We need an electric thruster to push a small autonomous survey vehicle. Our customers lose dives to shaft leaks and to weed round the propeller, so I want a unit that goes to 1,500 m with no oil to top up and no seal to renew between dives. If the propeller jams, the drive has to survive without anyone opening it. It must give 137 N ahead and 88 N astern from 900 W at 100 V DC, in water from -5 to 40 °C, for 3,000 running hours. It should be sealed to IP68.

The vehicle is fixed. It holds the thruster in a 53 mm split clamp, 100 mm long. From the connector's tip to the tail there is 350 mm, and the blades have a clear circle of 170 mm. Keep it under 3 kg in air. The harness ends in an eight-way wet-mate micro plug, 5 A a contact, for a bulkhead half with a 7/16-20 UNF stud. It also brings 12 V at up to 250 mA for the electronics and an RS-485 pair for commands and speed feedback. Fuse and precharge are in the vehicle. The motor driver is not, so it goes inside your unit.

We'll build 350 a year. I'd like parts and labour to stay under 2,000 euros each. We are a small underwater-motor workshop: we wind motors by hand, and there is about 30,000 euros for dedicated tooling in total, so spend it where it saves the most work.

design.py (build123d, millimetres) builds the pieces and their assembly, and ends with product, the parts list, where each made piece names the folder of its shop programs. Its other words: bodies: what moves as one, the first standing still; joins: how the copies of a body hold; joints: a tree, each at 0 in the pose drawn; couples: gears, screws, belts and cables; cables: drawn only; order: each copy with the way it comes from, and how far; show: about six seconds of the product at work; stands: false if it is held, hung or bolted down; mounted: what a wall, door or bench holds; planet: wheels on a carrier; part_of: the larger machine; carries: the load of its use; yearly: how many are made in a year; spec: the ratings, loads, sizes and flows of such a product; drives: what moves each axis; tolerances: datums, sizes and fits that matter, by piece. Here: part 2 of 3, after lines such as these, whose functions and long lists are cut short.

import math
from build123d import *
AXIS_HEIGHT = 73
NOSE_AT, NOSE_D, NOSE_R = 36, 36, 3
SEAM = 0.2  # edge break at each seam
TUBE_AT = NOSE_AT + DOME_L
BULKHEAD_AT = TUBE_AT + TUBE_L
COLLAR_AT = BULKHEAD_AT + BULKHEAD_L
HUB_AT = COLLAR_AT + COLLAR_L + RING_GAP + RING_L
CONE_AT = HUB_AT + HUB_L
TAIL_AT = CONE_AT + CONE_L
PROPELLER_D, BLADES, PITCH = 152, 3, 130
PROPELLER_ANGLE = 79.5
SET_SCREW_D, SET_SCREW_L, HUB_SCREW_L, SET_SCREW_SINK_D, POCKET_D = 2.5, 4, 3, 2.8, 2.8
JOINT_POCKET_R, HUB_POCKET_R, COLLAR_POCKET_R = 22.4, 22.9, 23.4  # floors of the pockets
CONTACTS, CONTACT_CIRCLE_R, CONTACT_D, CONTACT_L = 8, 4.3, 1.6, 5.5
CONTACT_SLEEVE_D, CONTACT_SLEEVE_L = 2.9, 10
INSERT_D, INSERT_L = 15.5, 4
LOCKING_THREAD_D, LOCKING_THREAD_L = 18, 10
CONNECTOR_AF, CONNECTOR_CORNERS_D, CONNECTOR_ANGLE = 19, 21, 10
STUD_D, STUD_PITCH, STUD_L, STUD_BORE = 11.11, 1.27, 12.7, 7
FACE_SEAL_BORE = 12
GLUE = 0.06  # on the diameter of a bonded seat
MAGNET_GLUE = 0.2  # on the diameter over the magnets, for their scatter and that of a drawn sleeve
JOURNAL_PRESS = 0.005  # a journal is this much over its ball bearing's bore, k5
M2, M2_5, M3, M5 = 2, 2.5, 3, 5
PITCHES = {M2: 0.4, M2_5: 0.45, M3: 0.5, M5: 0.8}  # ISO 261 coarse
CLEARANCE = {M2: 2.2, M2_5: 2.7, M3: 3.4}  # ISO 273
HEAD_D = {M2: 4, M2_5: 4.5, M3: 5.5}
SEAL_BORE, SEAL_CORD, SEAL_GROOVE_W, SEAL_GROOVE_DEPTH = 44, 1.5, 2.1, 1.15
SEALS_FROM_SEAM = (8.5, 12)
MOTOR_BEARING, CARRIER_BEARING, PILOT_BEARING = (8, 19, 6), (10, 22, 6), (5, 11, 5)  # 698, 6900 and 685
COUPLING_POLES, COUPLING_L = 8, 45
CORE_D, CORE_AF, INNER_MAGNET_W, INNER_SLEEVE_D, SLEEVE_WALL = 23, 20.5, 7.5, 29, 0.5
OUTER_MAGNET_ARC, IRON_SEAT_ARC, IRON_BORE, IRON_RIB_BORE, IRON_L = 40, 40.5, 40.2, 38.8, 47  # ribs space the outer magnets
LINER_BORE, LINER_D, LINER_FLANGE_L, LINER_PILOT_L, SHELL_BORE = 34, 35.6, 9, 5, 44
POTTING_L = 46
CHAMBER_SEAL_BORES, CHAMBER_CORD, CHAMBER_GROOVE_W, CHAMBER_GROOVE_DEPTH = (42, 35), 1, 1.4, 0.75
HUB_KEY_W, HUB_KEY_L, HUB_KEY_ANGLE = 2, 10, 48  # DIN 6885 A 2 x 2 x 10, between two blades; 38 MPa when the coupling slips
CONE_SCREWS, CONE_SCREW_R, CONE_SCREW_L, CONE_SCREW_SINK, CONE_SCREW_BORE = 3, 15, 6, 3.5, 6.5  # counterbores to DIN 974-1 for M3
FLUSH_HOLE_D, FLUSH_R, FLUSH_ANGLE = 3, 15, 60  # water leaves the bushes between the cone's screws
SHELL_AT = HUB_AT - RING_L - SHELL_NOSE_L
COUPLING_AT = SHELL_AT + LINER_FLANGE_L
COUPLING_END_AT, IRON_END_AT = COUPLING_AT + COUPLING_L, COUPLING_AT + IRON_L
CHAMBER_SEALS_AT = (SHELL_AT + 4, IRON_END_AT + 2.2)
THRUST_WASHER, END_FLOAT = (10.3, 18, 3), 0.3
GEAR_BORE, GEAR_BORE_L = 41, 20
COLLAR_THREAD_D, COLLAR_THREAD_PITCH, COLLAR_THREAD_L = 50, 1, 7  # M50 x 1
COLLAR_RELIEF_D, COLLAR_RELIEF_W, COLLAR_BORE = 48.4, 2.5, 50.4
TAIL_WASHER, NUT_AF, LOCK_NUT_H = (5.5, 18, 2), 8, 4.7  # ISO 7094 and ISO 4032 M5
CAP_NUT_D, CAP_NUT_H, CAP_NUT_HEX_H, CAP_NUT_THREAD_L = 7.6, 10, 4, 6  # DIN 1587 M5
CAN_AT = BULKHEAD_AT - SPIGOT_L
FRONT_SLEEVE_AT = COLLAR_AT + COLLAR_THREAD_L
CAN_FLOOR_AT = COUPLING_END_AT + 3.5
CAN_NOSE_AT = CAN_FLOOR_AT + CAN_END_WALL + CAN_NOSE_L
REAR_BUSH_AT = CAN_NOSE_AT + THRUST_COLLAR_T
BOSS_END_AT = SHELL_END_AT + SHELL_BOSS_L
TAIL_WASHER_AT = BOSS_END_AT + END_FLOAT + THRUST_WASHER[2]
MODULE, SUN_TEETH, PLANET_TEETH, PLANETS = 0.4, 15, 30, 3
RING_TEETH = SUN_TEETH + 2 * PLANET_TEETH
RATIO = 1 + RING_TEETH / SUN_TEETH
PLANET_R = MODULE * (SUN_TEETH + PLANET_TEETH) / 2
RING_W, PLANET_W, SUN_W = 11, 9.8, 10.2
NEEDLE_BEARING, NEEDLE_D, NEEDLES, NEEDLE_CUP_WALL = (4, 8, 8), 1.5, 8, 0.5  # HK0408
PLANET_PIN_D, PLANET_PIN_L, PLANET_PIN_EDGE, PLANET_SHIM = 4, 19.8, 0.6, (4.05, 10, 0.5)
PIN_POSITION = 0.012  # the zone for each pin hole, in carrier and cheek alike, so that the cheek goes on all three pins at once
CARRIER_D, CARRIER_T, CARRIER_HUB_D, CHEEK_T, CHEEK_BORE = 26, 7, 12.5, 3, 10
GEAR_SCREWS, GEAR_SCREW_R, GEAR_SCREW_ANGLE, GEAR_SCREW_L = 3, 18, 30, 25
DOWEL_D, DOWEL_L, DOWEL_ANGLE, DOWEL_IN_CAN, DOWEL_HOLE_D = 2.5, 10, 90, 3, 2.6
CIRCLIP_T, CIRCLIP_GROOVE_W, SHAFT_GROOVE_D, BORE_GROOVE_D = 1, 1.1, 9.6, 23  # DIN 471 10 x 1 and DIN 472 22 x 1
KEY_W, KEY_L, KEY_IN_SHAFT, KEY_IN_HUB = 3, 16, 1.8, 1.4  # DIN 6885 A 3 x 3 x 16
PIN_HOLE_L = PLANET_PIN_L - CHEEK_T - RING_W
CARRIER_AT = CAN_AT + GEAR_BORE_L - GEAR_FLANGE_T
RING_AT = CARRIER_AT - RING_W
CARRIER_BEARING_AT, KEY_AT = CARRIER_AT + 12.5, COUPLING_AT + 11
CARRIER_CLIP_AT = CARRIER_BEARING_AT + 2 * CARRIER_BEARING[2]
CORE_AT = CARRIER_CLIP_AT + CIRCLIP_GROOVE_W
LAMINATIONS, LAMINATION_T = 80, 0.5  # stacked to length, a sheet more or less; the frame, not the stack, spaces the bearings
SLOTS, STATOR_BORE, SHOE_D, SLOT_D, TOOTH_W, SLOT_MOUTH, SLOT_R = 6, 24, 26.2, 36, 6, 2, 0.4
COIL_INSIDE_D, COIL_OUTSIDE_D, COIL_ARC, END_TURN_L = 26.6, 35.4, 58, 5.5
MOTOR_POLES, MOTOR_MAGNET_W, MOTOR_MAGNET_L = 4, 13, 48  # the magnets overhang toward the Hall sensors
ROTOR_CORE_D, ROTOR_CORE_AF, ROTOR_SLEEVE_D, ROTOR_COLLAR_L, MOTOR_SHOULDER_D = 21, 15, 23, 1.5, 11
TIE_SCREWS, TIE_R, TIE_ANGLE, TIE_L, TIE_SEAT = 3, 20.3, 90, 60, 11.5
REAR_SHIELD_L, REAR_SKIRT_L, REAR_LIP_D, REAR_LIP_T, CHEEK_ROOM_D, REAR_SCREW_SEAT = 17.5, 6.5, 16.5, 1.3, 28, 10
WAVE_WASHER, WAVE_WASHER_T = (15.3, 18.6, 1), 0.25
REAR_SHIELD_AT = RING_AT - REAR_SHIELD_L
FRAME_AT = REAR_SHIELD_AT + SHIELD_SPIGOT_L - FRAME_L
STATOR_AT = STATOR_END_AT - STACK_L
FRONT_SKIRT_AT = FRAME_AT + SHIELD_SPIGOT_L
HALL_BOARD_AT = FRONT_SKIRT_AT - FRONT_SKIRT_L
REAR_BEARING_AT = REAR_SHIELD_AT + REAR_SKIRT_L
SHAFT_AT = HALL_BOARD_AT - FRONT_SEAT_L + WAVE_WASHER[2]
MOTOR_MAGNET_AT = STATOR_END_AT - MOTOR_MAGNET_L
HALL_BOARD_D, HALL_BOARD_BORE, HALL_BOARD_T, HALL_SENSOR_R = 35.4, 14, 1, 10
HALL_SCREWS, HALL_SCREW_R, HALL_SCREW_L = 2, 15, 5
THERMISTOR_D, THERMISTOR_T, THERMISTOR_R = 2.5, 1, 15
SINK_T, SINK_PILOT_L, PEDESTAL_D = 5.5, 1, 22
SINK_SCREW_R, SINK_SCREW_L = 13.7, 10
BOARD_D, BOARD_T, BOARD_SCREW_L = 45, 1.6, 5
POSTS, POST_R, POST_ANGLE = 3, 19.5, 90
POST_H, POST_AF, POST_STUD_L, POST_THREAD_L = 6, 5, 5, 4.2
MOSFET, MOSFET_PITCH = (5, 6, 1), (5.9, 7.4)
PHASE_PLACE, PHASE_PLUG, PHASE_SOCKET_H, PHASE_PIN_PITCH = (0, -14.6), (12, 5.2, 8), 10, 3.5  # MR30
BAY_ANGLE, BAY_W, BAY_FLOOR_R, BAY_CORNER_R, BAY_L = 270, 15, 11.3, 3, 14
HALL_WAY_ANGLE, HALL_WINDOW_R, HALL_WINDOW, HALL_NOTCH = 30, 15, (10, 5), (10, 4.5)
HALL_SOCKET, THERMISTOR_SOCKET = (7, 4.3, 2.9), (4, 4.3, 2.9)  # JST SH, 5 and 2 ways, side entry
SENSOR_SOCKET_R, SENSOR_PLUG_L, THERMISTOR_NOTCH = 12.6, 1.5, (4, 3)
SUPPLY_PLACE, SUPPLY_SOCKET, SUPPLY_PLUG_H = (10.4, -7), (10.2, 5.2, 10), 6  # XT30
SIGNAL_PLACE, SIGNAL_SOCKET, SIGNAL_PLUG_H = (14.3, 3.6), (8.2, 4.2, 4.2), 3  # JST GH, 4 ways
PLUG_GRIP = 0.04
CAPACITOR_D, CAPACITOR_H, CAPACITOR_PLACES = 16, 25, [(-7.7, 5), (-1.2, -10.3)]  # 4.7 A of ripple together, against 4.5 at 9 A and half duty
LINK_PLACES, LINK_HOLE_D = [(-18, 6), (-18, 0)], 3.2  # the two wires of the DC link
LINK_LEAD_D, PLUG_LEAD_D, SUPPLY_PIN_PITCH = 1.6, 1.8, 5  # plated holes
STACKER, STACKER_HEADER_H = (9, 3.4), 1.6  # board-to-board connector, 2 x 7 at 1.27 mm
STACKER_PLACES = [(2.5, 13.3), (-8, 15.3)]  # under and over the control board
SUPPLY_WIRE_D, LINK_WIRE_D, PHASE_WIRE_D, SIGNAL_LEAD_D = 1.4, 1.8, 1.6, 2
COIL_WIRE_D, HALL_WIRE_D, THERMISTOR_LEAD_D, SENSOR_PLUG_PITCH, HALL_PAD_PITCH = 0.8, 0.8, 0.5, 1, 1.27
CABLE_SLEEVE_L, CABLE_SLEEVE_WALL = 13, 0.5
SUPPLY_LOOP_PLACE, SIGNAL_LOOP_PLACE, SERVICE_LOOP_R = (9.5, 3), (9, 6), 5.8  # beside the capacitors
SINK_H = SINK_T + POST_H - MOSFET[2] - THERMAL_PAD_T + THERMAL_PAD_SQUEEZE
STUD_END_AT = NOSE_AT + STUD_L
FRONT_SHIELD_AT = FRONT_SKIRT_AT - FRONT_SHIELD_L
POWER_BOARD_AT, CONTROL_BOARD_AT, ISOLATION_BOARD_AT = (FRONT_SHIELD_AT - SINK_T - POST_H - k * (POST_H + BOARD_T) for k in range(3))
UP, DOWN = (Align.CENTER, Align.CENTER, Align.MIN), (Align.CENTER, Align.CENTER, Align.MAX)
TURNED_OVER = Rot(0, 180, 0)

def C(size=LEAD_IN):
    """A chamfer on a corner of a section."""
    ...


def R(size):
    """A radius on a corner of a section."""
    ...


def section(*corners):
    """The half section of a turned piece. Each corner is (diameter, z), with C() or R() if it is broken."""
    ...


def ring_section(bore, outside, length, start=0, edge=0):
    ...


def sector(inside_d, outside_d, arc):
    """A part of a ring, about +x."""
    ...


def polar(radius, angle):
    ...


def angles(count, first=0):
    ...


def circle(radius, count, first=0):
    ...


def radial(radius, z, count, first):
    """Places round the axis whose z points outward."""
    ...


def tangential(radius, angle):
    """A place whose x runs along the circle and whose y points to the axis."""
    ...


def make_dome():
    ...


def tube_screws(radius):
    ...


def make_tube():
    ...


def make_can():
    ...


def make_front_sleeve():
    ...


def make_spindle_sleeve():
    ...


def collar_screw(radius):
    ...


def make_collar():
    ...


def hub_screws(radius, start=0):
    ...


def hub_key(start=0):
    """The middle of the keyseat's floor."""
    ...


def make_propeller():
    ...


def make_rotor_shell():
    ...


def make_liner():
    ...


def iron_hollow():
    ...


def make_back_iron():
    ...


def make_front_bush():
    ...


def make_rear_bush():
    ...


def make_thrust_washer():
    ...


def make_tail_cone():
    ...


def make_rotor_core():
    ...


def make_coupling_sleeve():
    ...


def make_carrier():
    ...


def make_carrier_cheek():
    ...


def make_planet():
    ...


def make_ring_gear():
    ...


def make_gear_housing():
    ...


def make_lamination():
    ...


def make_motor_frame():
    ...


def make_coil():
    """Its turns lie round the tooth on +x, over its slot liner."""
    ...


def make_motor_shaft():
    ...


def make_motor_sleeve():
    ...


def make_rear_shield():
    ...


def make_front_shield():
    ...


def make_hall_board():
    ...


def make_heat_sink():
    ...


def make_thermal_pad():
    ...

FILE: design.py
def driver_board_face(notched=False, link_holes=False):
    with BuildSketch() as face:
        Circle(BOARD_D / 2)
        with PolarLocations(POST_R, POSTS, POST_ANGLE):
            Circle(CLEARANCE[M2_5] / 2, mode=Mode.SUBTRACT)
        if notched:  # ways for the Hall cable and the thermistor's leads
            for angle, (width, depth) in ((HALL_WAY_ANGLE, HALL_NOTCH), (BAY_ANGLE, THERMISTOR_NOTCH)):
                with Locations(tangential(BOARD_D / 2, angle)):
                    RectangleRounded(width, 2 * depth, 1.5, mode=Mode.SUBTRACT)
        if link_holes:
            with Locations(*LINK_PLACES):
                Circle(LINK_HOLE_D / 2, mode=Mode.SUBTRACT)
    return face.sketch


def make_power_board():
    with BuildPart() as board:
        extrude(driver_board_face(notched=True), BOARD_T)
        with Locations(*LINK_PLACES):
            Hole(LINK_LEAD_D / 2)
        with Locations(PHASE_PLACE), GridLocations(PHASE_PIN_PITCH, 0, 3, 1):
            Hole(PLUG_LEAD_D / 2)
    return board.part


def make_control_board():
    with BuildPart() as board:
        extrude(driver_board_face(notched=True, link_holes=True), BOARD_T)
    return board.part


def make_isolation_board():
    with BuildPart() as board:
        extrude(driver_board_face(), BOARD_T)
        with Locations(*LINK_PLACES):
            Hole(LINK_LEAD_D / 2)
        with Locations(SUPPLY_PLACE), GridLocations(0, SUPPLY_PIN_PITCH, 1, 2):
            Hole(PLUG_LEAD_D / 2)
    return board.part


def mosfet_places():
    """Three half bridges side by side: the high switches first, then the low ones."""
    return [(column * MOSFET_PITCH[0], row * MOSFET_PITCH[1] / 2) for row in (1, -1) for column in (-1, 0, 1)]


# ---------------------------------------------------------------- Bought pieces


def make_connector_body():
    start = CONTACT_L + CONTACT_SLEEVE_L + INSERT_L
    hexagon = start + LOCKING_THREAD_L
    with BuildPart() as body:
        with BuildSketch(Plane.XY.offset(hexagon)):
            RegularPolygon(CONNECTOR_AF / 2, 6, major_radius=False)
        extrude(amount=NOSE_AT - hexagon)
        revolve(section((0, hexagon), (CONNECTOR_CORNERS_D, hexagon, C(0.7)), (CONNECTOR_CORNERS_D, NOSE_AT, C(0.5)), (0, NOSE_AT)), Axis.Z, mode=Mode.INTERSECT)
        revolve(section((0, start), (LOCKING_THREAD_D, start, C(0.7)), (LOCKING_THREAD_D, hexagon), (0, hexagon)), Axis.Z)
        for k in (1, 2, 3):
            revolve(ring_section(LOCKING_THREAD_D - 1, CONNECTOR_CORNERS_D, 0.6, start + k * LOCKING_THREAD_L / 3 - 0.6), Axis.Z, mode=Mode.SUBTRACT)
        revolve(section((0, NOSE_AT), (STUD_D, NOSE_AT), (STUD_D, NOSE_AT + STUD_L, C(0.7)), (0, NOSE_AT + STUD_L)), Axis.Z)
        revolve(ring_section(FACE_SEAL_BORE, FACE_SEAL_BORE + 2 * SEAL_GROOVE_W, SEAL_GROOVE_DEPTH, NOSE_AT - SEAL_GROOVE_DEPTH), Axis.Z, mode=Mode.SUBTRACT)
        Hole(STUD_BORE / 2, NOSE_AT + STUD_L)
    return body.part


def make_connector_insert():
    face = CONTACT_L + CONTACT_SLEEVE_L
    with BuildPart() as insert:
        core = section((0, face), (INSERT_D, face, R(0.8)), (INSERT_D, face + INSERT_L), (STUD_BORE, face + INSERT_L), (STUD_BORE, NOSE_AT + STUD_L), (0, NOSE_AT + STUD_L))
        revolve(core, Axis.Z)
        with Locations((0, 0, CONTACT_L)), PolarLocations(CONTACT_CIRCLE_R, CONTACTS):
            Cylinder(CONTACT_SLEEVE_D / 2, CONTACT_SLEEVE_L, align=UP)
            Cylinder(CONTACT_D / 2, CONTACT_SLEEVE_L, align=UP, mode=Mode.SUBTRACT)
    return insert.part


def make_connector_contact():
    with BuildPart() as contact:
        Cylinder(CONTACT_D / 2, CONTACT_L + CONTACT_SLEEVE_L, align=UP)
        fillet(contact.edges().sort_by(Axis.Z)[0], 0.7)
    return contact.part


def make_o_ring(bore, cord=SEAL_CORD):
    with BuildPart() as ring:
        Torus((bore + cord) / 2, cord / 2)
    return ring.part


def make_plain_ring(bore, outside, length):
    with BuildPart() as ring:
        revolve(ring_section(bore, outside, length), Axis.Z)
    return ring.part


def make_bearing_inner(bore, outside, width):
    split = bore + 0.32 * (outside - bore)
    with BuildPart() as ring:
        revolve(section((bore, 0, C(SEAM)), (split, 0), (split, width), (bore, width, C(SEAM))), Axis.Z)
    return ring.part


def make_bearing_outer(bore, outside, width):
    """With its balls and seals, which lie back from the faces."""
    split, race = bore + 0.32 * (outside - bore) + 0.1, outside - 0.3 * (outside - bore)
    with BuildPart() as ring:
        body = section((split, 0.3), (race, 0.3), (race, 0), (outside, 0, C(SEAM)), (outside, width, C(SEAM)), (race, width), (race, width - 0.3), (split, width - 0.3))
        revolve(body, Axis.Z)
    return ring.part


def make_needle_cup():
    bore, outside, length = NEEDLE_BEARING
    with BuildPart() as cup:
        Cylinder(outside / 2, length)
        fillet(cup.edges().filter_by(GeomType.CIRCLE), 0.8 * NEEDLE_CUP_WALL)
        Cylinder(outside / 2 - NEEDLE_CUP_WALL, length - 2 * NEEDLE_CUP_WALL, mode=Mode.SUBTRACT)
        Cylinder(bore / 2 + 0.2 * NEEDLE_D, length, mode=Mode.SUBTRACT)  # the lips keep the cage in
    return cup.part


def make_needles():
    bore, _, length = NEEDLE_BEARING
    middle, room = (bore + NEEDLE_D) / 2, length - 2 * NEEDLE_CUP_WALL
    with BuildPart() as needles:
        Cylinder(middle + 0.25 * NEEDLE_D, room - 0.2)  # the cage
        Cylinder(middle - 0.2 * NEEDLE_D, room, mode=Mode.SUBTRACT)
        with PolarLocations(middle, NEEDLES):
            Cylinder(NEEDLE_D / 2 - 0.01, room - 0.4 * NEEDLE_D - 0.6)
    return needles.part


def make_dowel(d, length, edge=SEAM):
    with BuildPart() as pin:
        Cylinder(d / 2, length, align=UP)
        chamfer(pin.edges().filter_by(GeomType.CIRCLE), edge)
    return pin.part


def make_key(width, length):
    with BuildPart() as key:
        with BuildSketch():
            SlotOverall(length, width)
        extrude(amount=width)
        chamfer(key.edges().group_by(Axis.Z)[0] + key.edges().group_by(Axis.Z)[-1], 0.2)
    return key.part


def make_shaft_circlip():
    inside = SHAFT_GROOVE_D / 2
    with BuildPart() as clip:
        with BuildSketch():
            with Locations((0, 0.35)):
                Circle(inside + 1.45)
            with Locations((0, -inside - 0.8)):
                Rectangle(8.4, 5)
            Circle(inside + 3.3, mode=Mode.INTERSECT)
            Circle(inside, mode=Mode.SUBTRACT)
            with Locations((0, -inside)):
                Rectangle(2.4, 8, mode=Mode.SUBTRACT)
            with Locations((-2.7, -6), (2.7, -6)):
                Circle(0.75, mode=Mode.SUBTRACT)
        extrude(amount=CIRCLIP_T)
    return clip.part


def make_bore_circlip():
    outside = BORE_GROOVE_D / 2
    with BuildPart() as clip:
        with BuildSketch():
            Circle(outside)
            with Locations((0, -0.5)):
                Circle(outside - 2, mode=Mode.SUBTRACT)
            with Locations(polar(outside - 2.2, 245), polar(outside - 2.2, 295)):
                Circle(2)
                Circle(1, mode=Mode.SUBTRACT)
            with Locations((0, -outside)):
                Rectangle(5, 8, mode=Mode.SUBTRACT)
        extrude(amount=CIRCLIP_T)
    return clip.part


def make_wave_washer():
    bore, outside, height = WAVE_WASHER
    wave = (height - WAVE_WASHER_T) / 2
    rims = [Edge.make_spline([(*polar(d / 2, a), wave * (1 + math.cos(math.radians(3 * a)))) for a in angles(36)], periodic=True) for d in (bore, outside)]
    with BuildPart() as washer:
        extrude(Face.make_surface_from_curves(*rims), WAVE_WASHER_T, dir=(0, 0, 1))
    return washer.part


def make_outer_magnet():
    with BuildPart() as magnet:
        extrude(sector(LINER_D + GLUE, IRON_BORE - MAGNET_GLUE, OUTER_MAGNET_ARC), COUPLING_L, dir=(0, 0, 1))
    return magnet.part


def make_loaf_magnet(across_flats, width, sleeve_d, length):
    """Flat below, arched above."""
    with BuildPart() as magnet:
        with BuildSketch():
            with Locations(((across_flats + GLUE) / 2, 0)):
                Rectangle(width, width, align=(Align.MIN, Align.CENTER))
            Circle((sleeve_d - MAGNET_GLUE) / 2 - SLEEVE_WALL, mode=Mode.INTERSECT)
        extrude(amount=length)
    return magnet.part


def make_potting():
    """It fills the channels between the outer magnets, and covers their ends."""
    with BuildPart() as potting:
        extrude(iron_hollow(), POTTING_L, dir=(0, 0, 1))
        Cylinder(LINER_D / 2, POTTING_L, align=UP, mode=Mode.SUBTRACT)
        for angle in angles(COUPLING_POLES):
            extrude(Rot(0, 0, angle) * sector(LINER_BORE, SHELL_BORE, IRON_SEAT_ARC), COUPLING_L, dir=(0, 0, 1), mode=Mode.SUBTRACT)
    return potting.part


def make_cap_screw(d, length):
    with BuildPart() as screw:
        revolve(section((0, -length), (d, -length, C(0.12 * d)), (d, 0), (HEAD_D[d], 0), (HEAD_D[d], d, C(0.08 * d)), (0, d)), Axis.Z)
        with BuildSketch(Plane.XY.offset(d)):
            RegularPolygon((d - 0.5) / 2, 6, major_radius=False)
        extrude(amount=-0.55 * d, mode=Mode.SUBTRACT)
    return screw.part


def make_pan_screw(d, length):
    height = 0.8 * d
    with BuildPart() as screw:
        revolve(section((0, -length), (d, -length, C(0.12 * d)), (d, 0), (2 * d, 0), (2 * d, height, R(0.4 * d)), (0, height)), Axis.Z)
        with Locations((0, 0, height)), PolarLocations(0, 2, angular_range=180):
            Box(d, 0.2 * d, 0.4 * d, align=DOWN, mode=Mode.SUBTRACT)
    return screw.part


def make_set_screw(length):
    with BuildPart() as screw:
        revolve(section((0, -length), (SET_SCREW_D, -length, C(0.12 * SET_SCREW_D)), (SET_SCREW_D, 0), (0, 0)), Axis.Z)
        with BuildSketch():
            RegularPolygon(SET_SCREW_D / 4, 6, major_radius=False)
        extrude(amount=-0.39 * length, mode=Mode.SUBTRACT)
    return screw.part


def hexagon_body(across_flats, height):
    with BuildPart() as body:
        with BuildSketch():
            RegularPolygon(across_flats / 2, 6, major_radius=False)
        extrude(amount=height)
        corners_d, edge = 1.17 * across_flats, C(0.07 * across_flats)
        revolve(section((0, 0), (corners_d, 0, edge), (corners_d, height, edge), (0, height)), Axis.Z, mode=Mode.INTERSECT)
    return body.part


def make_lock_nut():
    with BuildPart() as nut:
        add(hexagon_body(NUT_AF, LOCK_NUT_H))
        Hole(M5 / 2)
    return nut.part


def make_cap_nut():
    with BuildPart() as nut:
        add(hexagon_body(NUT_AF, CAP_NUT_HEX_H))
        revolve(section((0, 0), (CAP_NUT_D, 0), (CAP_NUT_D, CAP_NUT_H, R(CAP_NUT_D / 2 - 0.2)), (0, CAP_NUT_H)), Axis.Z)
        Hole(M5 / 2, CAP_NUT_THREAD_L)
    return nut.part


def make_post():
    with BuildPart() as post:
        add(hexagon_body(POST_AF, POST_H))
        Cylinder(M2_5 / 2, POST_STUD_L, align=DOWN)
        with Locations((0, 0, POST_H)):
            Hole(M2_5 / 2, POST_THREAD_L)
    return post.part


def make_mosfet():
    with BuildPart() as chip:
        Box(*MOSFET, align=UP)
    return chip.part


def make_cable_sleeve():
    length, width = (size - GLUE for size in HALL_WINDOW)
    with BuildPart() as sleeve:
        with BuildSketch():
            SlotOverall(length, width)
            SlotOverall(length - 2 * CABLE_SLEEVE_WALL, width - 2 * CABLE_SLEEVE_WALL, mode=Mode.SUBTRACT)
        extrude(amount=-CABLE_SLEEVE_L)
    return sleeve.part


def make_capacitor():
    with BuildPart() as capacitor:
        Cylinder(CAPACITOR_D / 2, CAPACITOR_H, align=UP)
        fillet(capacitor.edges().filter_by(GeomType.CIRCLE), 0.6)
    return capacitor.part


def make_thermistor():
    with BuildPart() as bead:
        Cylinder(THERMISTOR_D / 2, THERMISTOR_T, align=UP)
        fillet(bead.edges().sort_by(Axis.Z)[-1], THERMISTOR_T / 2)
    return bead.part


def keyed_outline(length, width, less=0):
    """A connector's outline with two corners cut off at one end, so that it mates one way only."""
    with BuildSketch() as outline:
        Rectangle(length - 2 * less, width - 2 * less)
        chamfer(outline.vertices().group_by(Axis.X)[-1], 0.25 * (width - 2 * less))
    return outline.sketch


def make_socket(length, width, height, wall=0.6):
    """It stands on z = 0 and is open at the top, for six tenths of its height."""
    with BuildPart() as socket:
        extrude(keyed_outline(length, width), height)
        extrude(Pos(0, 0, height) * keyed_outline(length, width, wall), -0.6 * height, mode=Mode.SUBTRACT)
    return socket.part


def make_plug(length, width, socket_h, grip_h, wall=0.6, rounded=False, tight=0):
    """Its grip stands on z = 0, the socket's mouth."""
    with BuildPart() as plug:
        with BuildSketch():
            SlotOverall(length, width) if rounded else Rectangle(length, width)
        extrude(amount=grip_h)
        extrude(keyed_outline(length, width, wall + (0.5 if rounded else 0) - tight / 2), -0.6 * socket_h)
    return plug.part


# ---------------------------------------------------------------- Assembly


def aft(station, angle=0):
    """The place on the axis for a piece whose z points to the tail."""
    return Pos(0, station, AXIS_HEIGHT) * Rot(0, 0, 90) * Plane.YZ.location * Rot(0, 0, angle)


def fore(station):
    """The place on the axis for a piece whose z points to the nose."""
    return aft(station) * Rot(0, 180, 0)


def planet_places(station):
    return [aft(station, angle) * Pos(PLANET_R, 0) for angle in angles(PLANETS)]


SET_SCREW_TOP_R = JOINT_POCKET_R + SET_SCREW_L
SEALS_AT = [TUBE_AT + s for s in SEALS_FROM_SEAM] + [BULKHEAD_AT - s for s in SEALS_FROM_SEAM]
KEY_BASE = aft(KEY_AT) * radial(CARRIER_BEARING[0] / 2 - KEY_IN_SHAFT, 0, 1, 0)[0]
HUB_KEY_BASE = aft(HUB_AT, PROPELLER_ANGLE) * hub_key()
FRONT_TOP_AT = ISOLATION_BOARD_AT - BOARD_T
STACKER_BASES = [fore(board - BOARD_T) * Pos(place) for board, place in zip((POWER_BOARD_AT, CONTROL_BOARD_AT), STACKER_PLACES)]
PHASE_BASE = fore(POWER_BOARD_AT) * Pos(PHASE_PLACE) * TURNED_OVER
SUPPLY_BASE = fore(FRONT_TOP_AT) * Pos(SUPPLY_PLACE) * Rot(0, 0, 90)
SIGNAL_BASE = fore(FRONT_TOP_AT) * Pos(SIGNAL_PLACE) * Rot(0, 0, 90)
SENSOR_PLUGS_AT, SENSOR_PLUG_END_R = CONTROL_BOARD_AT - BOARD_T - HALL_SOCKET[2] / 2, SENSOR_SOCKET_R + HALL_SOCKET[1] / 2 + SENSOR_PLUG_L
HALL_BASE, THERMISTOR_BASE = (fore(SENSOR_PLUGS_AT) * tangential(SENSOR_SOCKET_R - HALL_SOCKET[1] / 2, angle) * Rot(90, 0, 0) for angle in (HALL_WAY_ANGLE, BAY_ANGLE))

if __name__ == "__main__":
    contact, housing_seal, set_screw, hub_screw = make_connector_contact(), make_o_ring(SEAL_BORE), make_set_screw(SET_SCREW_L), make_set_screw(HUB_SCREW_L)
    lamination, coil, planet, post, mosfet, capacitor = make_lamination(), make_coil(), make_planet(), make_post(), make_mosfet(), make_capacitor()
    motor_magnet = make_loaf_magnet(ROTOR_CORE_AF, MOTOR_MAGNET_W, ROTOR_SLEEVE_D, MOTOR_MAGNET_L)
    inner_magnet, outer_magnet = make_loaf_magnet(CORE_AF, INNER_MAGNET_W, INNER_SLEEVE_D, COUPLING_L), make_outer_magnet()
    motor_inner, motor_outer = make_bearing_inner(*MOTOR_BEARING), make_bearing_outer(*MOTOR_BEARING)
    carrier_inner, carrier_outer = make_bearing_inner(*CARRIER_BEARING), make_bearing_outer(*CARRIER_BEARING)
    needle_cup, needles, shaft_circlip = make_needle_cup(), make_needles(), make_shaft_circlip()
    planet_pin, planet_shim = make_dowel(PLANET_PIN_D, PLANET_PIN_L, PLANET_PIN_EDGE), make_plain_ring(*PLANET_SHIM)
    tie_screw, gear_screw, sink_screw = make_cap_screw(M2_5, TIE_L), make_cap_screw(M2_5, GEAR_SCREW_L), make_cap_screw(M2_5, SINK_SCREW_L)
    cone_screw, board_screw, hall_screw = make_cap_screw(M3, CONE_SCREW_L), make_pan_screw(M2_5, BOARD_SCREW_L), make_pan_screw(M2, HALL_SCREW_L)
    stacker_socket, stacker_header = make_socket(*STACKER, POST_H - STACKER_HEADER_H), make_plug(*STACKER, POST_H - STACKER_HEADER_H, STACKER_HEADER_H)
    hall_mouth, thermistor_mouth = ((width, height, depth) for width, depth, height in (HALL_SOCKET, THERMISTOR_SOCKET))
    assembly = Compound(children=[
        aft(TUBE_AT) * make_tube(),  # Tube-1
        aft(NOSE_AT) * make_dome(),  # Dome-1
        aft(CAN_AT) * make_can(),  # Can-1
        aft(COLLAR_AT) * make_collar(),  # Collar-1
        aft(COLLAR_AT) * collar_screw(COLLAR_POCKET_R + SET_SCREW_L) * set_screw,  # Collar screw-1
        aft(FRONT_SLEEVE_AT) * make_front_sleeve(),  # Front sleeve-1
        aft(CAN_NOSE_AT) * make_spindle_sleeve(),  # Spindle sleeve-1
        *[aft(station) * housing_seal for station in SEALS_AT],  # Housing O-ring
        *[aft(TUBE_AT) * place * set_screw for place in tube_screws(SET_SCREW_TOP_R)],  # Housing screw
        aft(0, CONNECTOR_ANGLE) * make_connector_body(),  # Connector body-1
        aft(0, CONNECTOR_ANGLE) * make_connector_insert(),  # Connector insert-1
        *[aft(0, CONNECTOR_ANGLE) * Pos(place) * contact for place in circle(CONTACT_CIRCLE_R, CONTACTS)],  # Connector contact
        aft(NOSE_AT - SEAL_GROOVE_DEPTH / 2) * make_o_ring(FACE_SEAL_BORE),  # Connector O-ring-1

        *[aft(STATOR_AT + k * LAMINATION_T) * lamination for k in range(LAMINATIONS)],  # Lamination
        *[aft(STATOR_AT, angle) * coil for angle in angles(SLOTS, TIE_ANGLE)],  # Motor coil
        fore(STATOR_AT - END_TURN_L) * Pos(polar(THERMISTOR_R, BAY_ANGLE)) * make_thermistor(),  # Thermistor-1
        aft(FRAME_AT) * make_motor_frame(),  # Motor frame-1
        fore(FRONT_SKIRT_AT) * make_front_shield(),  # Front shield-1
        aft(REAR_SHIELD_AT) * make_rear_shield(),  # Rear shield-1
        *[fore(FRONT_SKIRT_AT - TIE_SEAT) * Pos(place) * tie_screw for place in circle(TIE_R, TIE_SCREWS, TIE_ANGLE)],  # Tie screw
        aft(HALL_BOARD_AT) * make_hall_board(),  # Hall board-1
        *[aft(HALL_BOARD_AT + HALL_BOARD_T) * Pos(place) * hall_screw for place in circle(HALL_SCREW_R, HALL_SCREWS)],  # Hall board screw
        aft(SHAFT_AT - WAVE_WASHER[2]) * make_wave_washer(),  # Wave washer-1
        *[aft(station) * motor_outer for station in (SHAFT_AT, REAR_BEARING_AT)],  # Motor bearing outer
        *[aft(station) * motor_inner for station in (SHAFT_AT, REAR_BEARING_AT)],  # Motor bearing inner
        aft(SHAFT_AT) * make_motor_shaft(),  # Motor shaft-1
        *[aft(MOTOR_MAGNET_AT, angle) * motor_magnet for angle in angles(MOTOR_POLES)],  # Motor magnet
        aft(MOTOR_MAGNET_AT) * make_motor_sleeve(),  # Motor sleeve-1

        *[place * Rot(0, 0, 180 / PLANET_TEETH) * planet for place in planet_places(RING_AT + (RING_W - PLANET_W) / 2)],  # Planet gear
        *[place * needle_cup for place in planet_places(RING_AT + RING_W / 2)],  # Needle bearing cup
        *[place * needles for place in planet_places(RING_AT + RING_W / 2)],  # Needle bearing rollers
        *[place * planet_pin for place in planet_places(RING_AT - CHEEK_T)],  # Planet pin
        *[place * planet_shim for place in planet_places(CARRIER_AT - PLANET_SHIM[2]) + planet_places(RING_AT)],  # Planet shim
        aft(RING_AT) * make_ring_gear(),  # Ring gear-1
        aft(CARRIER_AT) * make_carrier(),  # Planet carrier-1
        aft(RING_AT - CHEEK_T) * make_carrier_cheek(),  # Carrier cheek-1
        aft(CARRIER_AT) * make_gear_housing(),  # Gear housing-1
        aft(CAN_AT + GEAR_BORE_L + DOWEL_IN_CAN - DOWEL_L) * Pos(polar(GEAR_SCREW_R, DOWEL_ANGLE)) * make_dowel(DOWEL_D, DOWEL_L),  # Ring dowel-1
        *[aft(REAR_SHIELD_AT + REAR_SCREW_SEAT) * Pos(place) * TURNED_OVER * gear_screw for place in circle(GEAR_SCREW_R, GEAR_SCREWS, GEAR_SCREW_ANGLE)],  # Gear screw
        *[aft(CARRIER_BEARING_AT + k * CARRIER_BEARING[2]) * carrier_outer for k in range(2)],  # Carrier bearing outer
        *[aft(CARRIER_BEARING_AT + k * CARRIER_BEARING[2]) * carrier_inner for k in range(2)],  # Carrier bearing inner
        aft(CARRIER_BEARING_AT - CIRCLIP_T) * make_bore_circlip(),  # Bore circlip-1
        *[aft(station) * shaft_circlip for station in (CARRIER_CLIP_AT, COUPLING_END_AT)],  # Shaft circlip
        aft(CAN_FLOOR_AT) * make_bearing_outer(*PILOT_BEARING),  # Pilot bearing outer-1
        aft(CAN_FLOOR_AT) * make_bearing_inner(*PILOT_BEARING),  # Pilot bearing inner-1
        KEY_BASE * make_key(KEY_W, KEY_L),  # Key-1
        aft(CORE_AT) * make_rotor_core(),  # Inner rotor core-1
        *[aft(COUPLING_AT, angle) * inner_magnet for angle in angles(COUPLING_POLES)],  # Inner magnet
        aft(COUPLING_AT) * make_coupling_sleeve(),  # Coupling sleeve-1

        aft(SHELL_AT, PROPELLER_ANGLE) * make_rotor_shell(),  # Rotor shell-1
        aft(SHELL_AT) * make_liner(),  # Liner-1
        *[aft(COUPLING_AT, angle) * outer_magnet for angle in angles(COUPLING_POLES)],  # Outer magnet
        aft(COUPLING_AT) * make_back_iron(),  # Back iron-1
        aft(COUPLING_AT) * make_potting(),  # Potting-1
        aft(CHAMBER_SEALS_AT[0]) * make_o_ring(CHAMBER_SEAL_BORES[0], CHAMBER_CORD),  # Liner O-ring-1
        aft(CHAMBER_SEALS_AT[1]) * make_o_ring(CHAMBER_SEAL_BORES[1], CHAMBER_CORD),  # Shell O-ring-1
        aft(SHELL_AT) * make_front_bush(),  # Front bush-1

        aft(REAR_BUSH_AT, PROPELLER_ANGLE + FLUSH_ANGLE) * make_rear_bush(),  # Rear bush-1
        HUB_KEY_BASE * make_key(HUB_KEY_W, HUB_KEY_L),  # Propeller key-1
        aft(HUB_AT, PROPELLER_ANGLE) * make_propeller(),  # Propeller-1
        *[aft(HUB_AT, PROPELLER_ANGLE) * place * hub_screw for place in hub_screws(HUB_POCKET_R + HUB_SCREW_L)],  # Hub screw
        aft(CONE_AT, PROPELLER_ANGLE) * make_tail_cone(),  # Tail cone-1
        *[aft(TAIL_AT - CONE_SCREW_SINK, PROPELLER_ANGLE) * Pos(place) * cone_screw for place in circle(CONE_SCREW_R, CONE_SCREWS)],  # Cone screw
        aft(BOSS_END_AT + END_FLOAT) * make_thrust_washer(),  # Thrust washer-1
        aft(TAIL_WASHER_AT) * make_plain_ring(*TAIL_WASHER),  # Tail washer-1
        aft(TAIL_WASHER_AT + TAIL_WASHER[2]) * make_lock_nut(),  # Lock nut-1
        aft(TAIL_WASHER_AT + TAIL_WASHER[2] + LOCK_NUT_H) * make_cap_nut(),  # Cap nut-1

        fore(FRONT_SHIELD_AT) * make_heat_sink(),  # Heat sink-1
        *[fore(FRONT_SHIELD_AT - SINK_T) * Pos(place) * sink_screw for place in circle(SINK_SCREW_R, POSTS, POST_ANGLE)],  # Heat sink screw
        fore(FRONT_SHIELD_AT - SINK_H) * make_thermal_pad(),  # Thermal pad-1
        fore(FRONT_SHIELD_AT - SINK_T) * tangential(HALL_WINDOW_R, HALL_WAY_ANGLE) * make_cable_sleeve(),  # Cable sleeve-1
        *[fore(board + POST_H) * tangential(POST_R, angle) * post for board in (POWER_BOARD_AT, CONTROL_BOARD_AT, ISOLATION_BOARD_AT) for angle in angles(POSTS, POST_ANGLE)],  # Post
        fore(POWER_BOARD_AT) * make_power_board(),  # Power board-1
        fore(CONTROL_BOARD_AT) * make_control_board(),  # Control board-1
        fore(ISOLATION_BOARD_AT) * make_isolation_board(),  # Isolation board-1
        *[fore(FRONT_TOP_AT) * Pos(place) * board_screw for place in circle(POST_R, POSTS, POST_ANGLE)],  # Board screw
        *[fore(POWER_BOARD_AT) * Pos(place) * TURNED_OVER * mosfet for place in mosfet_places()],  # MOSFET
        *[fore(FRONT_TOP_AT) * Pos(place) * capacitor for place in CAPACITOR_PLACES],  # Capacitor
        *[base * stacker_socket for base in STACKER_BASES],  # Stacking socket
        *[base * Pos(0, 0, POST_H - STACKER_HEADER_H) * stacker_header for base in STACKER_BASES],  # Stacking header
        PHASE_BASE * make_socket(*PHASE_PLUG[:2], PHASE_SOCKET_H, wall=1.1),  # Phase socket-1
        PHASE_BASE * Pos(0, 0, PHASE_SOCKET_H) * make_plug(*PHASE_PLUG[:2], PHASE_SOCKET_H, PHASE_PLUG[2], rounded=True, tight=PLUG_GRIP),  # Phase plug-1
        HALL_BASE * make_socket(*hall_mouth),  # Hall socket-1
        HALL_BASE * Pos(0, 0, HALL_SOCKET[1]) * make_plug(*hall_mouth, SENSOR_PLUG_L, tight=PLUG_GRIP),  # Hall plug-1
        THERMISTOR_BASE * make_socket(*thermistor_mouth),  # Thermistor socket-1
        THERMISTOR_BASE * Pos(0, 0, THERMISTOR_SOCKET[1]) * make_plug(*thermistor_mouth, SENSOR_PLUG_L, tight=PLUG_GRIP),  # Thermistor plug-1
        SUPPLY_BASE * make_socket(*SUPPLY_SOCKET),  # Supply socket-1
        SUPPLY_BASE * Pos(0, 0, SUPPLY_SOCKET[2]) * make_plug(*SUPPLY_SOCKET, SUPPLY_PLUG_H, tight=PLUG_GRIP),  # Supply plug-1
        SIGNAL_BASE * make_socket(*SIGNAL_SOCKET),  # Signal socket-1
        SIGNAL_BASE * Pos(0, 0, SIGNAL_SOCKET[2]) * make_plug(*SIGNAL_SOCKET, SIGNAL_PLUG_H, tight=PLUG_GRIP),  # Signal plug-1
    ])


def copies(piece, last, first=1):
    return [f"{piece}-{k}" for k in range(first, last + 1)]


def made(folder, material, finish):
    return {"folder": folder, "material": material, "finish": finish}


def bought(name, material, finish, grams=None, **more):
    return {"bought": name, "material": material, "finish": finish, **({"grams": grams} if grams else {}), **more}


def thread(male, d, start, end, pitch=None):
    return {"male": male, "d": d, "pitch": pitch or PITCHES[d], "from": list(start), "to": list(end)}


def pin_holes(z):
    """The planet pins' holes are trued with an end mill before they are reamed."""
    return [{"at": [round(x, 3), round(y, 3), z], "size": "H7", "position": PIN_POSITION, "ra": 0.8} for x, y in circle(PLANET_R, PLANETS)]


def point(place):
    return [round(v, 3) for v in place.position]


def heading(place):
    return [round(v, 4) for v in Plane(place).z_dir]


def cable(d, colour, *stops):
    """Each stop is (station, place as seen from the nose, heading): TAIL, NOSE, or an angle across the axis."""
    def direction(to):
        return to if to in (TAIL, NOSE) else heading(fore(0) * radial(0, 0, 1, to)[0])
    return {"d": d, "finish": f"{colour} plastic", "through": [["housing", point(fore(station) * Pos(place)), direction(to)] for station, place, to in stops]}


def service_loop(centre, radius, first, quarters, start, fall):
    """Stops on a helix, a quarter turn apart: anticlockwise, or clockwise for a negative count."""
    way = 1 if quarters > 0 else -1
    turn = [first + 90 * way * k for k in range(abs(quarters) + 1)]
    return [(start + fall * k, (Pos(centre) * Pos(polar(radius, angle))).position, angle + 90 * way) for k, angle in enumerate(turn)]


def supply_wire(colour, lane, layer, pin):
    """From the connector, round the dome as a service loop, to the supply plug."""
    step, (x, y) = 0.55 * SUPPLY_WIRE_D, SUPPLY_PLACE
    loop = service_loop(SUPPLY_LOOP_PLACE, SERVICE_LOOP_R + lane * step, 270, 3, STUD_END_AT + 4 + layer * step, 1)
    end = FRONT_TOP_AT - SUPPLY_SOCKET[2] - SUPPLY_PLUG_H
    return cable(SUPPLY_WIRE_D, colour, (STUD_END_AT, (1 - layer * step, -1 - lane * step), TAIL), *loop, (end, (x, y + pin), TAIL))


def signal_lead():
    """Its service loop lies behind that of the supply wires."""
    loop = service_loop(SIGNAL_LOOP_PLACE, SERVICE_LOOP_R + 0.5, 180, -6, STUD_END_AT + 11.5, 0.8)
    return cable(SIGNAL_LEAD_D, "grey", (STUD_END_AT, (1.4, 1.6), TAIL), (STUD_END_AT + 5.5, (1.4, 1.6), TAIL), *loop, (FRONT_TOP_AT - SIGNAL_SOCKET[2] - SIGNAL_PLUG_H, SIGNAL_PLACE, TAIL))


def phase_wire(colour, side, radius, arc):
    """From the plug to a coil on the far side. It is laced to the end turns, but for a free end that lets the plug out of the bay."""
    plug, pin, way = POWER_BOARD_AT + PHASE_SOCKET_H + PHASE_PLUG[2], (side * PHASE_PIN_PITCH, PHASE_PLACE[1]), 1 if arc > 0 else -1
    turn = range(BAY_ANGLE + 60 * way, BAY_ANGLE + arc + way, 60 * way)
    return cable(PHASE_WIRE_D, colour, (plug, pin, TAIL), *[(STATOR_AT - END_TURN_L - PHASE_WIRE_D / 2, polar(radius, angle), angle + 90 * way) for angle in turn])


def coil_link(end, radius, start, arc):
    """Enamelled wire that lies along the end turns, from coil to coil."""
    stops = [(end, polar(radius, angle), angle + 90) for angle in range(start, start + arc + 1, 60)]
    return cable(COIL_WIRE_D, "#b5651d", *stops)


def hall_wire(colour, lane):
    """Through the sleeve in shield and heat sink, and the notches of two boards."""
    def at(radius, pitch=SENSOR_PLUG_PITCH):
        return (tangential(radius, HALL_WAY_ANGLE) * Pos(lane * pitch, 0)).position

    notch_r = BOARD_D / 2 - HALL_NOTCH[1] + 1.2
    return cable(HALL_WIRE_D, colour,
                 (HALL_BOARD_AT, at(HALL_WINDOW_R, HALL_PAD_PITCH), NOSE), (FRONT_SHIELD_AT - SINK_T + 1, at(HALL_WINDOW_R + 1), NOSE),
                 (POWER_BOARD_AT - 0.5, at(notch_r), NOSE), (CONTROL_BOARD_AT, at(notch_r), NOSE),
                 (SENSOR_PLUGS_AT, at(SENSOR_PLUG_END_R), HALL_WAY_ANGLE + 180))


def thermistor_lead(side):
    """Through the bay, outside the phase plug, and the notches of two boards."""
    def at(radius):
        return (tangential(radius, BAY_ANGLE) * Pos(side * SENSOR_PLUG_PITCH / 2, 0)).position

    notch_r = BOARD_D / 2 - THERMISTOR_NOTCH[1] + 1
    return cable(THERMISTOR_LEAD_D, "black",
                 (STATOR_AT - END_TURN_L - THERMISTOR_T, at(THERMISTOR_R), NOSE), (HALL_BOARD_AT - 2, at(notch_r), NOSE),
                 (POWER_BOARD_AT, at(notch_r), NOSE), (CONTROL_BOARD_AT, at(notch_r), NOSE), (SENSOR_PLUGS_AT, at(SENSOR_PLUG_END_R), BAY_ANGLE + 180))


def put(*names, side=None, travel=40, **more):
    return {"put": [copy for name in names for copy in ([name] if isinstance(name, str) else name)], **({"from": side, "travel": travel} if side else {}), **more}


def put_radially(names, places, travel=10):
    return [put(name, side=heading(place), travel=travel) for name, place in zip(names, places)]


NOSE, TAIL = [0, -1, 0], [0, 1, 0]
ON_AXIS = {"type": "hinge", "on": "housing", "axis": TAIL}
TITANIUM, LAMINATE = "titanium grade 2", "phenolic laminate"
STAINLESS, ALUMINIUM, GEAR_STEEL, SHAFT_STEEL = "stainless steel 316", "aluminium 6061-T6", "case-hardening steel 16MnCr5", "alloy steel 42CrMo4"
CONNECTOR = "wet-mate micro bulkhead connector MCBH8M, 8 contacts, 300 V, 5 A a contact, 7/16-20 UNF"
NEEDLE_UNIT = "drawn cup needle bearing HK0408, 4 x 8 x 8"
PLANET_NUMBERS = range(1, PLANETS + 1)

product = {
    "name": "AUV thruster, 900 W, magnetic coupling",
    "yearly": 350,
    "part_of": "autonomous underwater vehicle",
    "stands": False,
    "mounted": ["Tube-1"],
    "pieces": {
        "Tube": made("tube", TITANIUM, "polished titanium"),
        "Dome": made("dome", TITANIUM, "polished titanium"),
        "Can": {**made("can", TITANIUM, "polished titanium"), "threads": [thread(True, COLLAR_THREAD_D, (0, 0, COLLAR_AT - CAN_AT + COLLAR_RELIEF_W), (0, 0, COLLAR_AT - CAN_AT + COLLAR_THREAD_L), COLLAR_THREAD_PITCH)]},
        "Collar": {**made("collar", "acetal (POM)", "#24242c plastic"), "threads": [thread(False, COLLAR_THREAD_D, (0, 0, 0), (0, 0, COLLAR_THREAD_L), COLLAR_THREAD_PITCH)]},
        "Propeller": made("propeller", STAINLESS, "stainless steel"),
        "Rotor shell": made("rotor_shell", STAINLESS, "stainless steel"),
        "Liner": made("liner", STAINLESS, "stainless steel"),
        "Back iron": made("back_iron", "mild steel S235", "nickel"),
        "Front sleeve": made("front_sleeve", STAINLESS, "chrome"),
        "Spindle sleeve": made("spindle_sleeve", STAINLESS, "chrome"),
        "Front bush": made("front_bush", LAMINATE, "#8a7a5c plastic"),
        "Rear bush": made("rear_bush", LAMINATE, "#8a7a5c plastic"),
        "Thrust washer": made("thrust_washer", LAMINATE, "#8a7a5c plastic"),
        "Tail cone": made("tail_cone", "acetal (POM)", "black plastic"),
        "Inner rotor core": made("rotor_core", "mild steel S235", "bright steel"),
        "Coupling sleeve": made("coupling_sleeve", "stainless steel 304", "stainless steel"),
        "Planet carrier": made("carrier", SHAFT_STEEL, "bright steel"),
        "Carrier cheek": made("carrier_cheek", SHAFT_STEEL, "bright steel"),
        "Planet gear": made("planet", GEAR_STEEL, "bright steel"),
        "Ring gear": made("ring_gear", SHAFT_STEEL, "bright steel"),
        "Gear housing": made("gear_housing", ALUMINIUM, "aluminium"),
        "Lamination": made("lamination", "electrical steel M400-50A", "grey steel"),
        "Motor shaft": made("motor_shaft", GEAR_STEEL, "bright steel"),
        "Motor sleeve": made("motor_sleeve", "stainless steel 304", "stainless steel"),
        "Motor frame": made("motor_frame", ALUMINIUM, "aluminium"),
        "Front shield": made("front_shield", ALUMINIUM, "aluminium"),
        "Rear shield": made("rear_shield", ALUMINIUM, "aluminium"),
        "Heat sink": made("heat_sink", ALUMINIUM, "aluminium"),
        "Thermal pad": made("thermal_pad", "silicone", "#7fa6c9 silicone"),  # a ceramic-filled gap pad, 3 W/(m K)
        "Hall board": made("hall_board", "FR4", "green"),
        "Power board": made("power_board", "FR4", "green"),
        "Control board": made("control_board", "FR4", "green"),
        "Isolation board": made("isolation_board", "FR4", "green"),
        "Connector body": bought(CONNECTOR, "brass", "brass", 36, threads=[thread(True, STUD_D, (0, 0, NOSE_AT), (0, 0, NOSE_AT + STUD_L), STUD_PITCH)]),
        "Connector insert": bought(CONNECTOR, "rubber CR", "black rubber", 3),
        "Connector contact": bought(CONNECTOR, "brass", "gold", 0.25),
        "Connector O-ring": bought("ORING 12x1.5", "rubber NBR", "black rubber"),
        "Housing O-ring": bought("ORING 44x1.5", "rubber NBR", "black rubber"),
        "Liner O-ring": bought("ORING 42x1", "rubber NBR", "black rubber"),
        "Shell O-ring": bought("ORING 35x1", "rubber NBR", "black rubber"),
        "Potting": bought("two-part marine potting resin, poured", "epoxy", "black plastic", 1.3),
        "Housing screw": bought("ISO4026 M2.5x4", STAINLESS, "stainless steel"),
        "Collar screw": bought("ISO4026 M2.5x4", STAINLESS, "stainless steel"),
        "Propeller key": bought("parallel key DIN6885 A 2 x 2 x 10, A4", STAINLESS, "stainless steel", 0.3),
        "Hub screw": bought("ISO4026 M2.5x3", STAINLESS, "stainless steel"),
        "Cone screw": bought("ISO4762 M3x6", STAINLESS, "stainless steel"),
        "Tail washer": bought("extra large washer ISO7094 M5, 18 x 2, A4", STAINLESS, "stainless steel", 3.7),
        "Lock nut": bought("ISO4032 M5", STAINLESS, "stainless steel"),
        "Cap nut": bought("DIN1587 M5", STAINLESS, "stainless steel"),
        "Motor coil": bought("motor winding: 26 turns of enamelled copper wire 0.75 over an aramid slot liner, class H", "copper", "copper", 12),  # only the wire is bought, and the maker winds it in place
        "Motor magnet": bought("motor rotor bread-loaf magnet NdFeB N42SH, 13 x 3.4 x 48, R10.9, north and south in turn", "NdFeB", "nickel", 12.6),
        "Inner magnet": bought("bread-loaf magnet NdFeB N42SH, 7.5 x 3.6 x 45, R13.9, north and south in turn", "NdFeB", "nickel", 8.7),
        "Outer magnet": bought("arc magnet NdFeB N42SH, 40 x 35.6 x 45, 40 degrees, north and south in turn", "NdFeB", "nickel", 9.7),
        "Thermistor": bought("thermistor NTC 10k, epoxy bead", "epoxy", "black plastic", 0.01),
        "Tie screw": bought("ISO4762 M2.5x60", "steel", "blackened steel"),
        "Gear screw": bought("ISO4762 M2.5x25", "steel", "blackened steel"),
        "Heat sink screw": bought("ISO4762 M2.5x10", "steel", "blackened steel"),
        "Board screw": bought("ISO7045 M2.5x5", "steel", "zinc steel"),
        "Hall board screw": bought("ISO7045 M2x5", "steel", "zinc steel"),
        "Motor bearing outer": {"bought": "BEARING 698"},
        "Motor bearing inner": {"bought": "BEARING 698"},
        "Carrier bearing outer": {"bought": "BEARING 6900"},
        "Carrier bearing inner": {"bought": "BEARING 6900"},
        "Pilot bearing outer": {"bought": "BEARING 685"},
        "Pilot bearing inner": {"bought": "BEARING 685"},
        "Needle bearing cup": bought(NEEDLE_UNIT, "case-hardened sheet steel", "bright steel", 0.88),
        "Needle bearing rollers": bought(NEEDLE_UNIT, "bearing steel 100Cr6 needles in a steel cage", "bright steel", 0.72),
        "Planet pin": bought("needle roller NRB 4 x 19.8, DIN 5402", "bearing steel 100Cr6, hardened, 60 HRC", "ground steel", 1.93),
        "Ring dowel": bought("hardened dowel pin 2.5 m6 x 10, steel, ISO 8734", "hardened steel, 60 HRC", "ground steel", 0.38),
        "Planet shim": bought("precision shim washer 4 x 10 x 0.5, hardened and ground", "spring steel", "bright steel", 0.26),
        "Wave washer": bought("wave spring washer for a 19 mm bearing seat, 18.6 x 15.3 x 0.25, 25 N", "spring steel", "bright steel", 0.17, flexible=True),
        "Shaft circlip": bought("shaft circlip DIN 471 10 x 1, groove 9.6 x 1.1", "spring steel", "blackened spring steel", 0.43),
        "Bore circlip": bought("bore circlip DIN 472 22 x 1, groove 23 x 1.1", "spring steel", "blackened spring steel", 1.1),
        "Key": bought("parallel key DIN6885 A 3 x 3 x 16, steel C45", "steel C45", "bright steel", 1.08),
        "Post": bought("male-female hexagon standoff M2.5 x 6 + 5, 5 across flats, brass", "brass", "brass", 1.1,
                       threads=[thread(True, M2_5, (0, 0, 0), (0, 0, -POST_STUD_L)), thread(False, M2_5, (0, 0, POST_H), (0, 0, POST_H - POST_THREAD_L))]),
        "MOSFET": bought("MOSFET BSC220N20NSFD, 200 V 52 A, TDSON-8, 1 W", "epoxy", "black plastic", 0.1),
        "Capacitor": bought("electrolytic capacitor 220 uF 200 V, 16 x 25, 2.35 A ripple at 105 C", "aluminium", "#7a2f33 plastic", 7.5),
        "Cable sleeve": bought("silicone insulating sleeve 7 x 0.5, 13 long, as a grommet", "silicone", "white silicone", 0.2),
        "Stacking socket": bought("board-to-board socket 2 x 7, 1.27 mm pitch, keyed", "PA6", "black plastic", 0.3),
        "Stacking header": bought("board-to-board header 2 x 7, 1.27 mm pitch, keyed", "PA6", "black plastic", 0.2),
        "Phase socket": bought("board socket MR30PB, 3 poles, 15 A", "PA6", "yellow plastic", 1.3),
        "Phase plug": bought("cable plug MR30, 3 poles, 15 A", "PA6", "yellow plastic", 1.4),
        "Hall socket": bought("board socket JST SH SM05B, 5 ways", "PA6", "white plastic", 0.15),
        "Hall plug": bought("cable plug JST SH, 5 ways", "PA6", "white plastic", 0.07),
        "Thermistor socket": bought("board socket JST SH SM02B, 2 ways", "PA6", "white plastic", 0.08),
        "Thermistor plug": bought("cable plug JST SH, 2 ways", "PA6", "white plastic", 0.04),
        "Supply socket": bought("board socket XT30UPB, 2 poles, 15 A", "PA6", "yellow plastic", 0.9),
        "Supply plug": bought("cable plug XT30U, 2 poles, 15 A", "PA6", "yellow plastic", 1),
        "Signal socket": bought("board socket JST GH BM04B, 4 ways", "PA6", "white plastic", 0.2),
        "Signal plug": bought("cable plug JST GH, 4 ways", "PA6", "white plastic", 0.1),
    },
    "bodies": {
        "housing": ["Tube-1"],
        "motor rotor": ["Motor shaft-1", "Motor sleeve-1", *copies("Motor magnet", MOTOR_POLES), *copies("Motor bearing inner", 2)],
        "inner rotor": [
            "Planet carrier-1", "Carrier cheek-1", "Key-1", "Inner rotor core-1", "Coupling sleeve-1", "Pilot bearing inner-1",
            *copies("Planet pin", PLANETS), *copies("Planet shim", 2 * PLANETS), *copies("Needle bearing rollers", PLANETS),  # the cages also turn on their pins
            *copies("Carrier bearing inner", 2), *copies("Shaft circlip", 2), *copies("Inner magnet", COUPLING_POLES)],
        **{f"planet {k}": [f"Planet gear-{k}", f"Needle bearing cup-{k}"] for k in PLANET_NUMBERS},
        "propeller": [
            "Propeller-1", "Rotor shell-1", "Liner-1", "Back iron-1", "Front bush-1", "Rear bush-1", "Tail cone-1",
            "Propeller key-1", "Potting-1", "Liner O-ring-1", "Shell O-ring-1",
            *copies("Outer magnet", COUPLING_POLES), *copies("Hub screw", BLADES), *copies("Cone screw", CONE_SCREWS)],
    },
    "joins": [
        *[[f"Lamination-{k}", f"Lamination-{k + 1}", "glue"] for k in range(1, LAMINATIONS)],  # bonding varnish
        *[[coil_name, "Lamination-1", "glue"] for coil_name in copies("Motor coil", SLOTS)],  # impregnating resin
        *[[f"Lamination-{k}", "Motor frame-1", "glue"] for k in (1, LAMINATIONS)],  # retaining compound, all along the stack
        ["Thermistor-1", "Motor coil-4", "glue"],
        *[[magnet, seat, "glue"] for magnet in copies("Motor magnet", MOTOR_POLES) for seat in ("Motor shaft-1", "Motor sleeve-1")],
        *[[magnet, seat, "glue"] for magnet in copies("Inner magnet", COUPLING_POLES) for seat in ("Inner rotor core-1", "Coupling sleeve-1")],
        *[[magnet, seat, "glue"] for magnet in copies("Outer magnet", COUPLING_POLES) for seat in ("Liner-1", "Back iron-1")],
        ["Potting-1", "Liner-1", "glue"], ["Potting-1", "Back iron-1", "glue"],
        ["Back iron-1", "Rotor shell-1", "glue"],  # on the dry side of the O-rings
        ["Front sleeve-1", "Can-1", "glue"],  # retaining compound, which lets go when warmed
        ["Front bush-1", "Liner-1", "press"], ["Rear bush-1", "Rotor shell-1", "press"],
        *[[ring, "Motor shaft-1", "press"] for ring in copies("Motor bearing inner", 2)],
        *[[ring, "Planet carrier-1", "press"] for ring in [*copies("Carrier bearing inner", 2), "Pilot bearing inner-1"]],
        *[[pin, plate, "press"] for pin in copies("Planet pin", PLANETS) for plate in ("Planet carrier-1", "Carrier cheek-1")],
        *[[f"Needle bearing cup-{k}", f"Planet gear-{k}", "press"] for k in PLANET_NUMBERS],
        ["Ring dowel-1", "Gear housing-1", "press"],
        *[[clip, "Planet carrier-1", "snap"] for clip in copies("Shaft circlip", 2)], ["Bore circlip-1", "Gear housing-1", "snap"],
        ["Thermal pad-1", "Heat sink-1", "glue"],  # it sticks by its own tack
        ["Cable sleeve-1", "Heat sink-1", "glue"],  # neutral-cure silicone
        *[[part, "Power board-1", "solder"] for part in [*copies("MOSFET", 6), "Phase socket-1", "Stacking socket-1"]],
        *[[part, "Control board-1", "solder"] for part in ("Stacking header-1", "Stacking socket-2", "Hall socket-1", "Thermistor socket-1")],
        *[[part, "Isolation board-1", "solder"] for part in [*copies("Capacitor", 2), "Stacking header-2", "Supply socket-1", "Signal socket-1"]],
        *[[f"{lead} plug-1", f"{lead} socket-1", "press"] for lead in ("Phase", "Hall", "Thermistor", "Supply", "Signal")],  # plugged in by hand
        # Every screw and every post is set with a removable threadlocker, which is not listed as a join
    ],
    "tolerances": {
        "Planet carrier": {  # from the plate's face and the ground bearing seat
            "general": "ISO 2768-mK", "datums": [[0, 0, 0], [(CARRIER_BEARING[0] + JOURNAL_PRESS) / 2, 0, CARRIER_BEARING_AT - CARRIER_AT + CARRIER_BEARING[2]]],
            "features": pin_holes(PIN_HOLE_L / 2)},
        "Carrier cheek": {  # from the posts' ends and two of the holes
            "general": "ISO 2768-mK", "datums": [[-PLANET_R, 0, CHEEK_T + RING_W], *[hole["at"] for hole in pin_holes(CHEEK_T / 2)[:2]]],
            "features": pin_holes(CHEEK_T / 2)},
    },
    "joints": [
        {"name": "propeller", "moves": "propeller", "at": point(aft(HUB_AT)), **ON_AXIS},
        {"name": "inner rotor", "moves": "inner rotor", "at": point(aft(CARRIER_CLIP_AT)), **ON_AXIS},
        {"name": "motor rotor", "moves": "motor rotor", "at": point(aft(REAR_BEARING_AT)), **ON_AXIS},
        *[{"name": f"planet {k}", "type": "hinge", "on": "inner rotor", "moves": f"planet {k}", "at": point(place), "axis": TAIL}
          for k, place in zip(PLANET_NUMBERS, planet_places(RING_AT + RING_W / 2))],
    ],
    "couples": [
        {"follows": "inner rotor", "drive": "propeller", "ratio": 1, "between": ["Inner magnet-1", "Outer magnet-1"]},
        *[{"follows": f"planet {k}", "drive": "inner rotor", "ratio": -RING_TEETH / PLANET_TEETH, "between": [f"Planet gear-{k}", "Ring gear-1"], "planet": True} for k in PLANET_NUMBERS],
        {"follows": "motor rotor", "drive": "inner rotor", "ratio": RATIO, "between": ["Motor shaft-1", "Planet gear-1"], "planet": True},
    ],
    "drives": [{"joint": "propeller", "by": ["Motor coil-1", "Motor magnet-1"], "rated": 3.0, "peak": 4.3, "speed": 12000, "brake": False}],  # at 9 A and 12.5 A in the winding
    "carries": [{"on": ["Propeller-1"], "newtons": 137, "way": NOSE}],
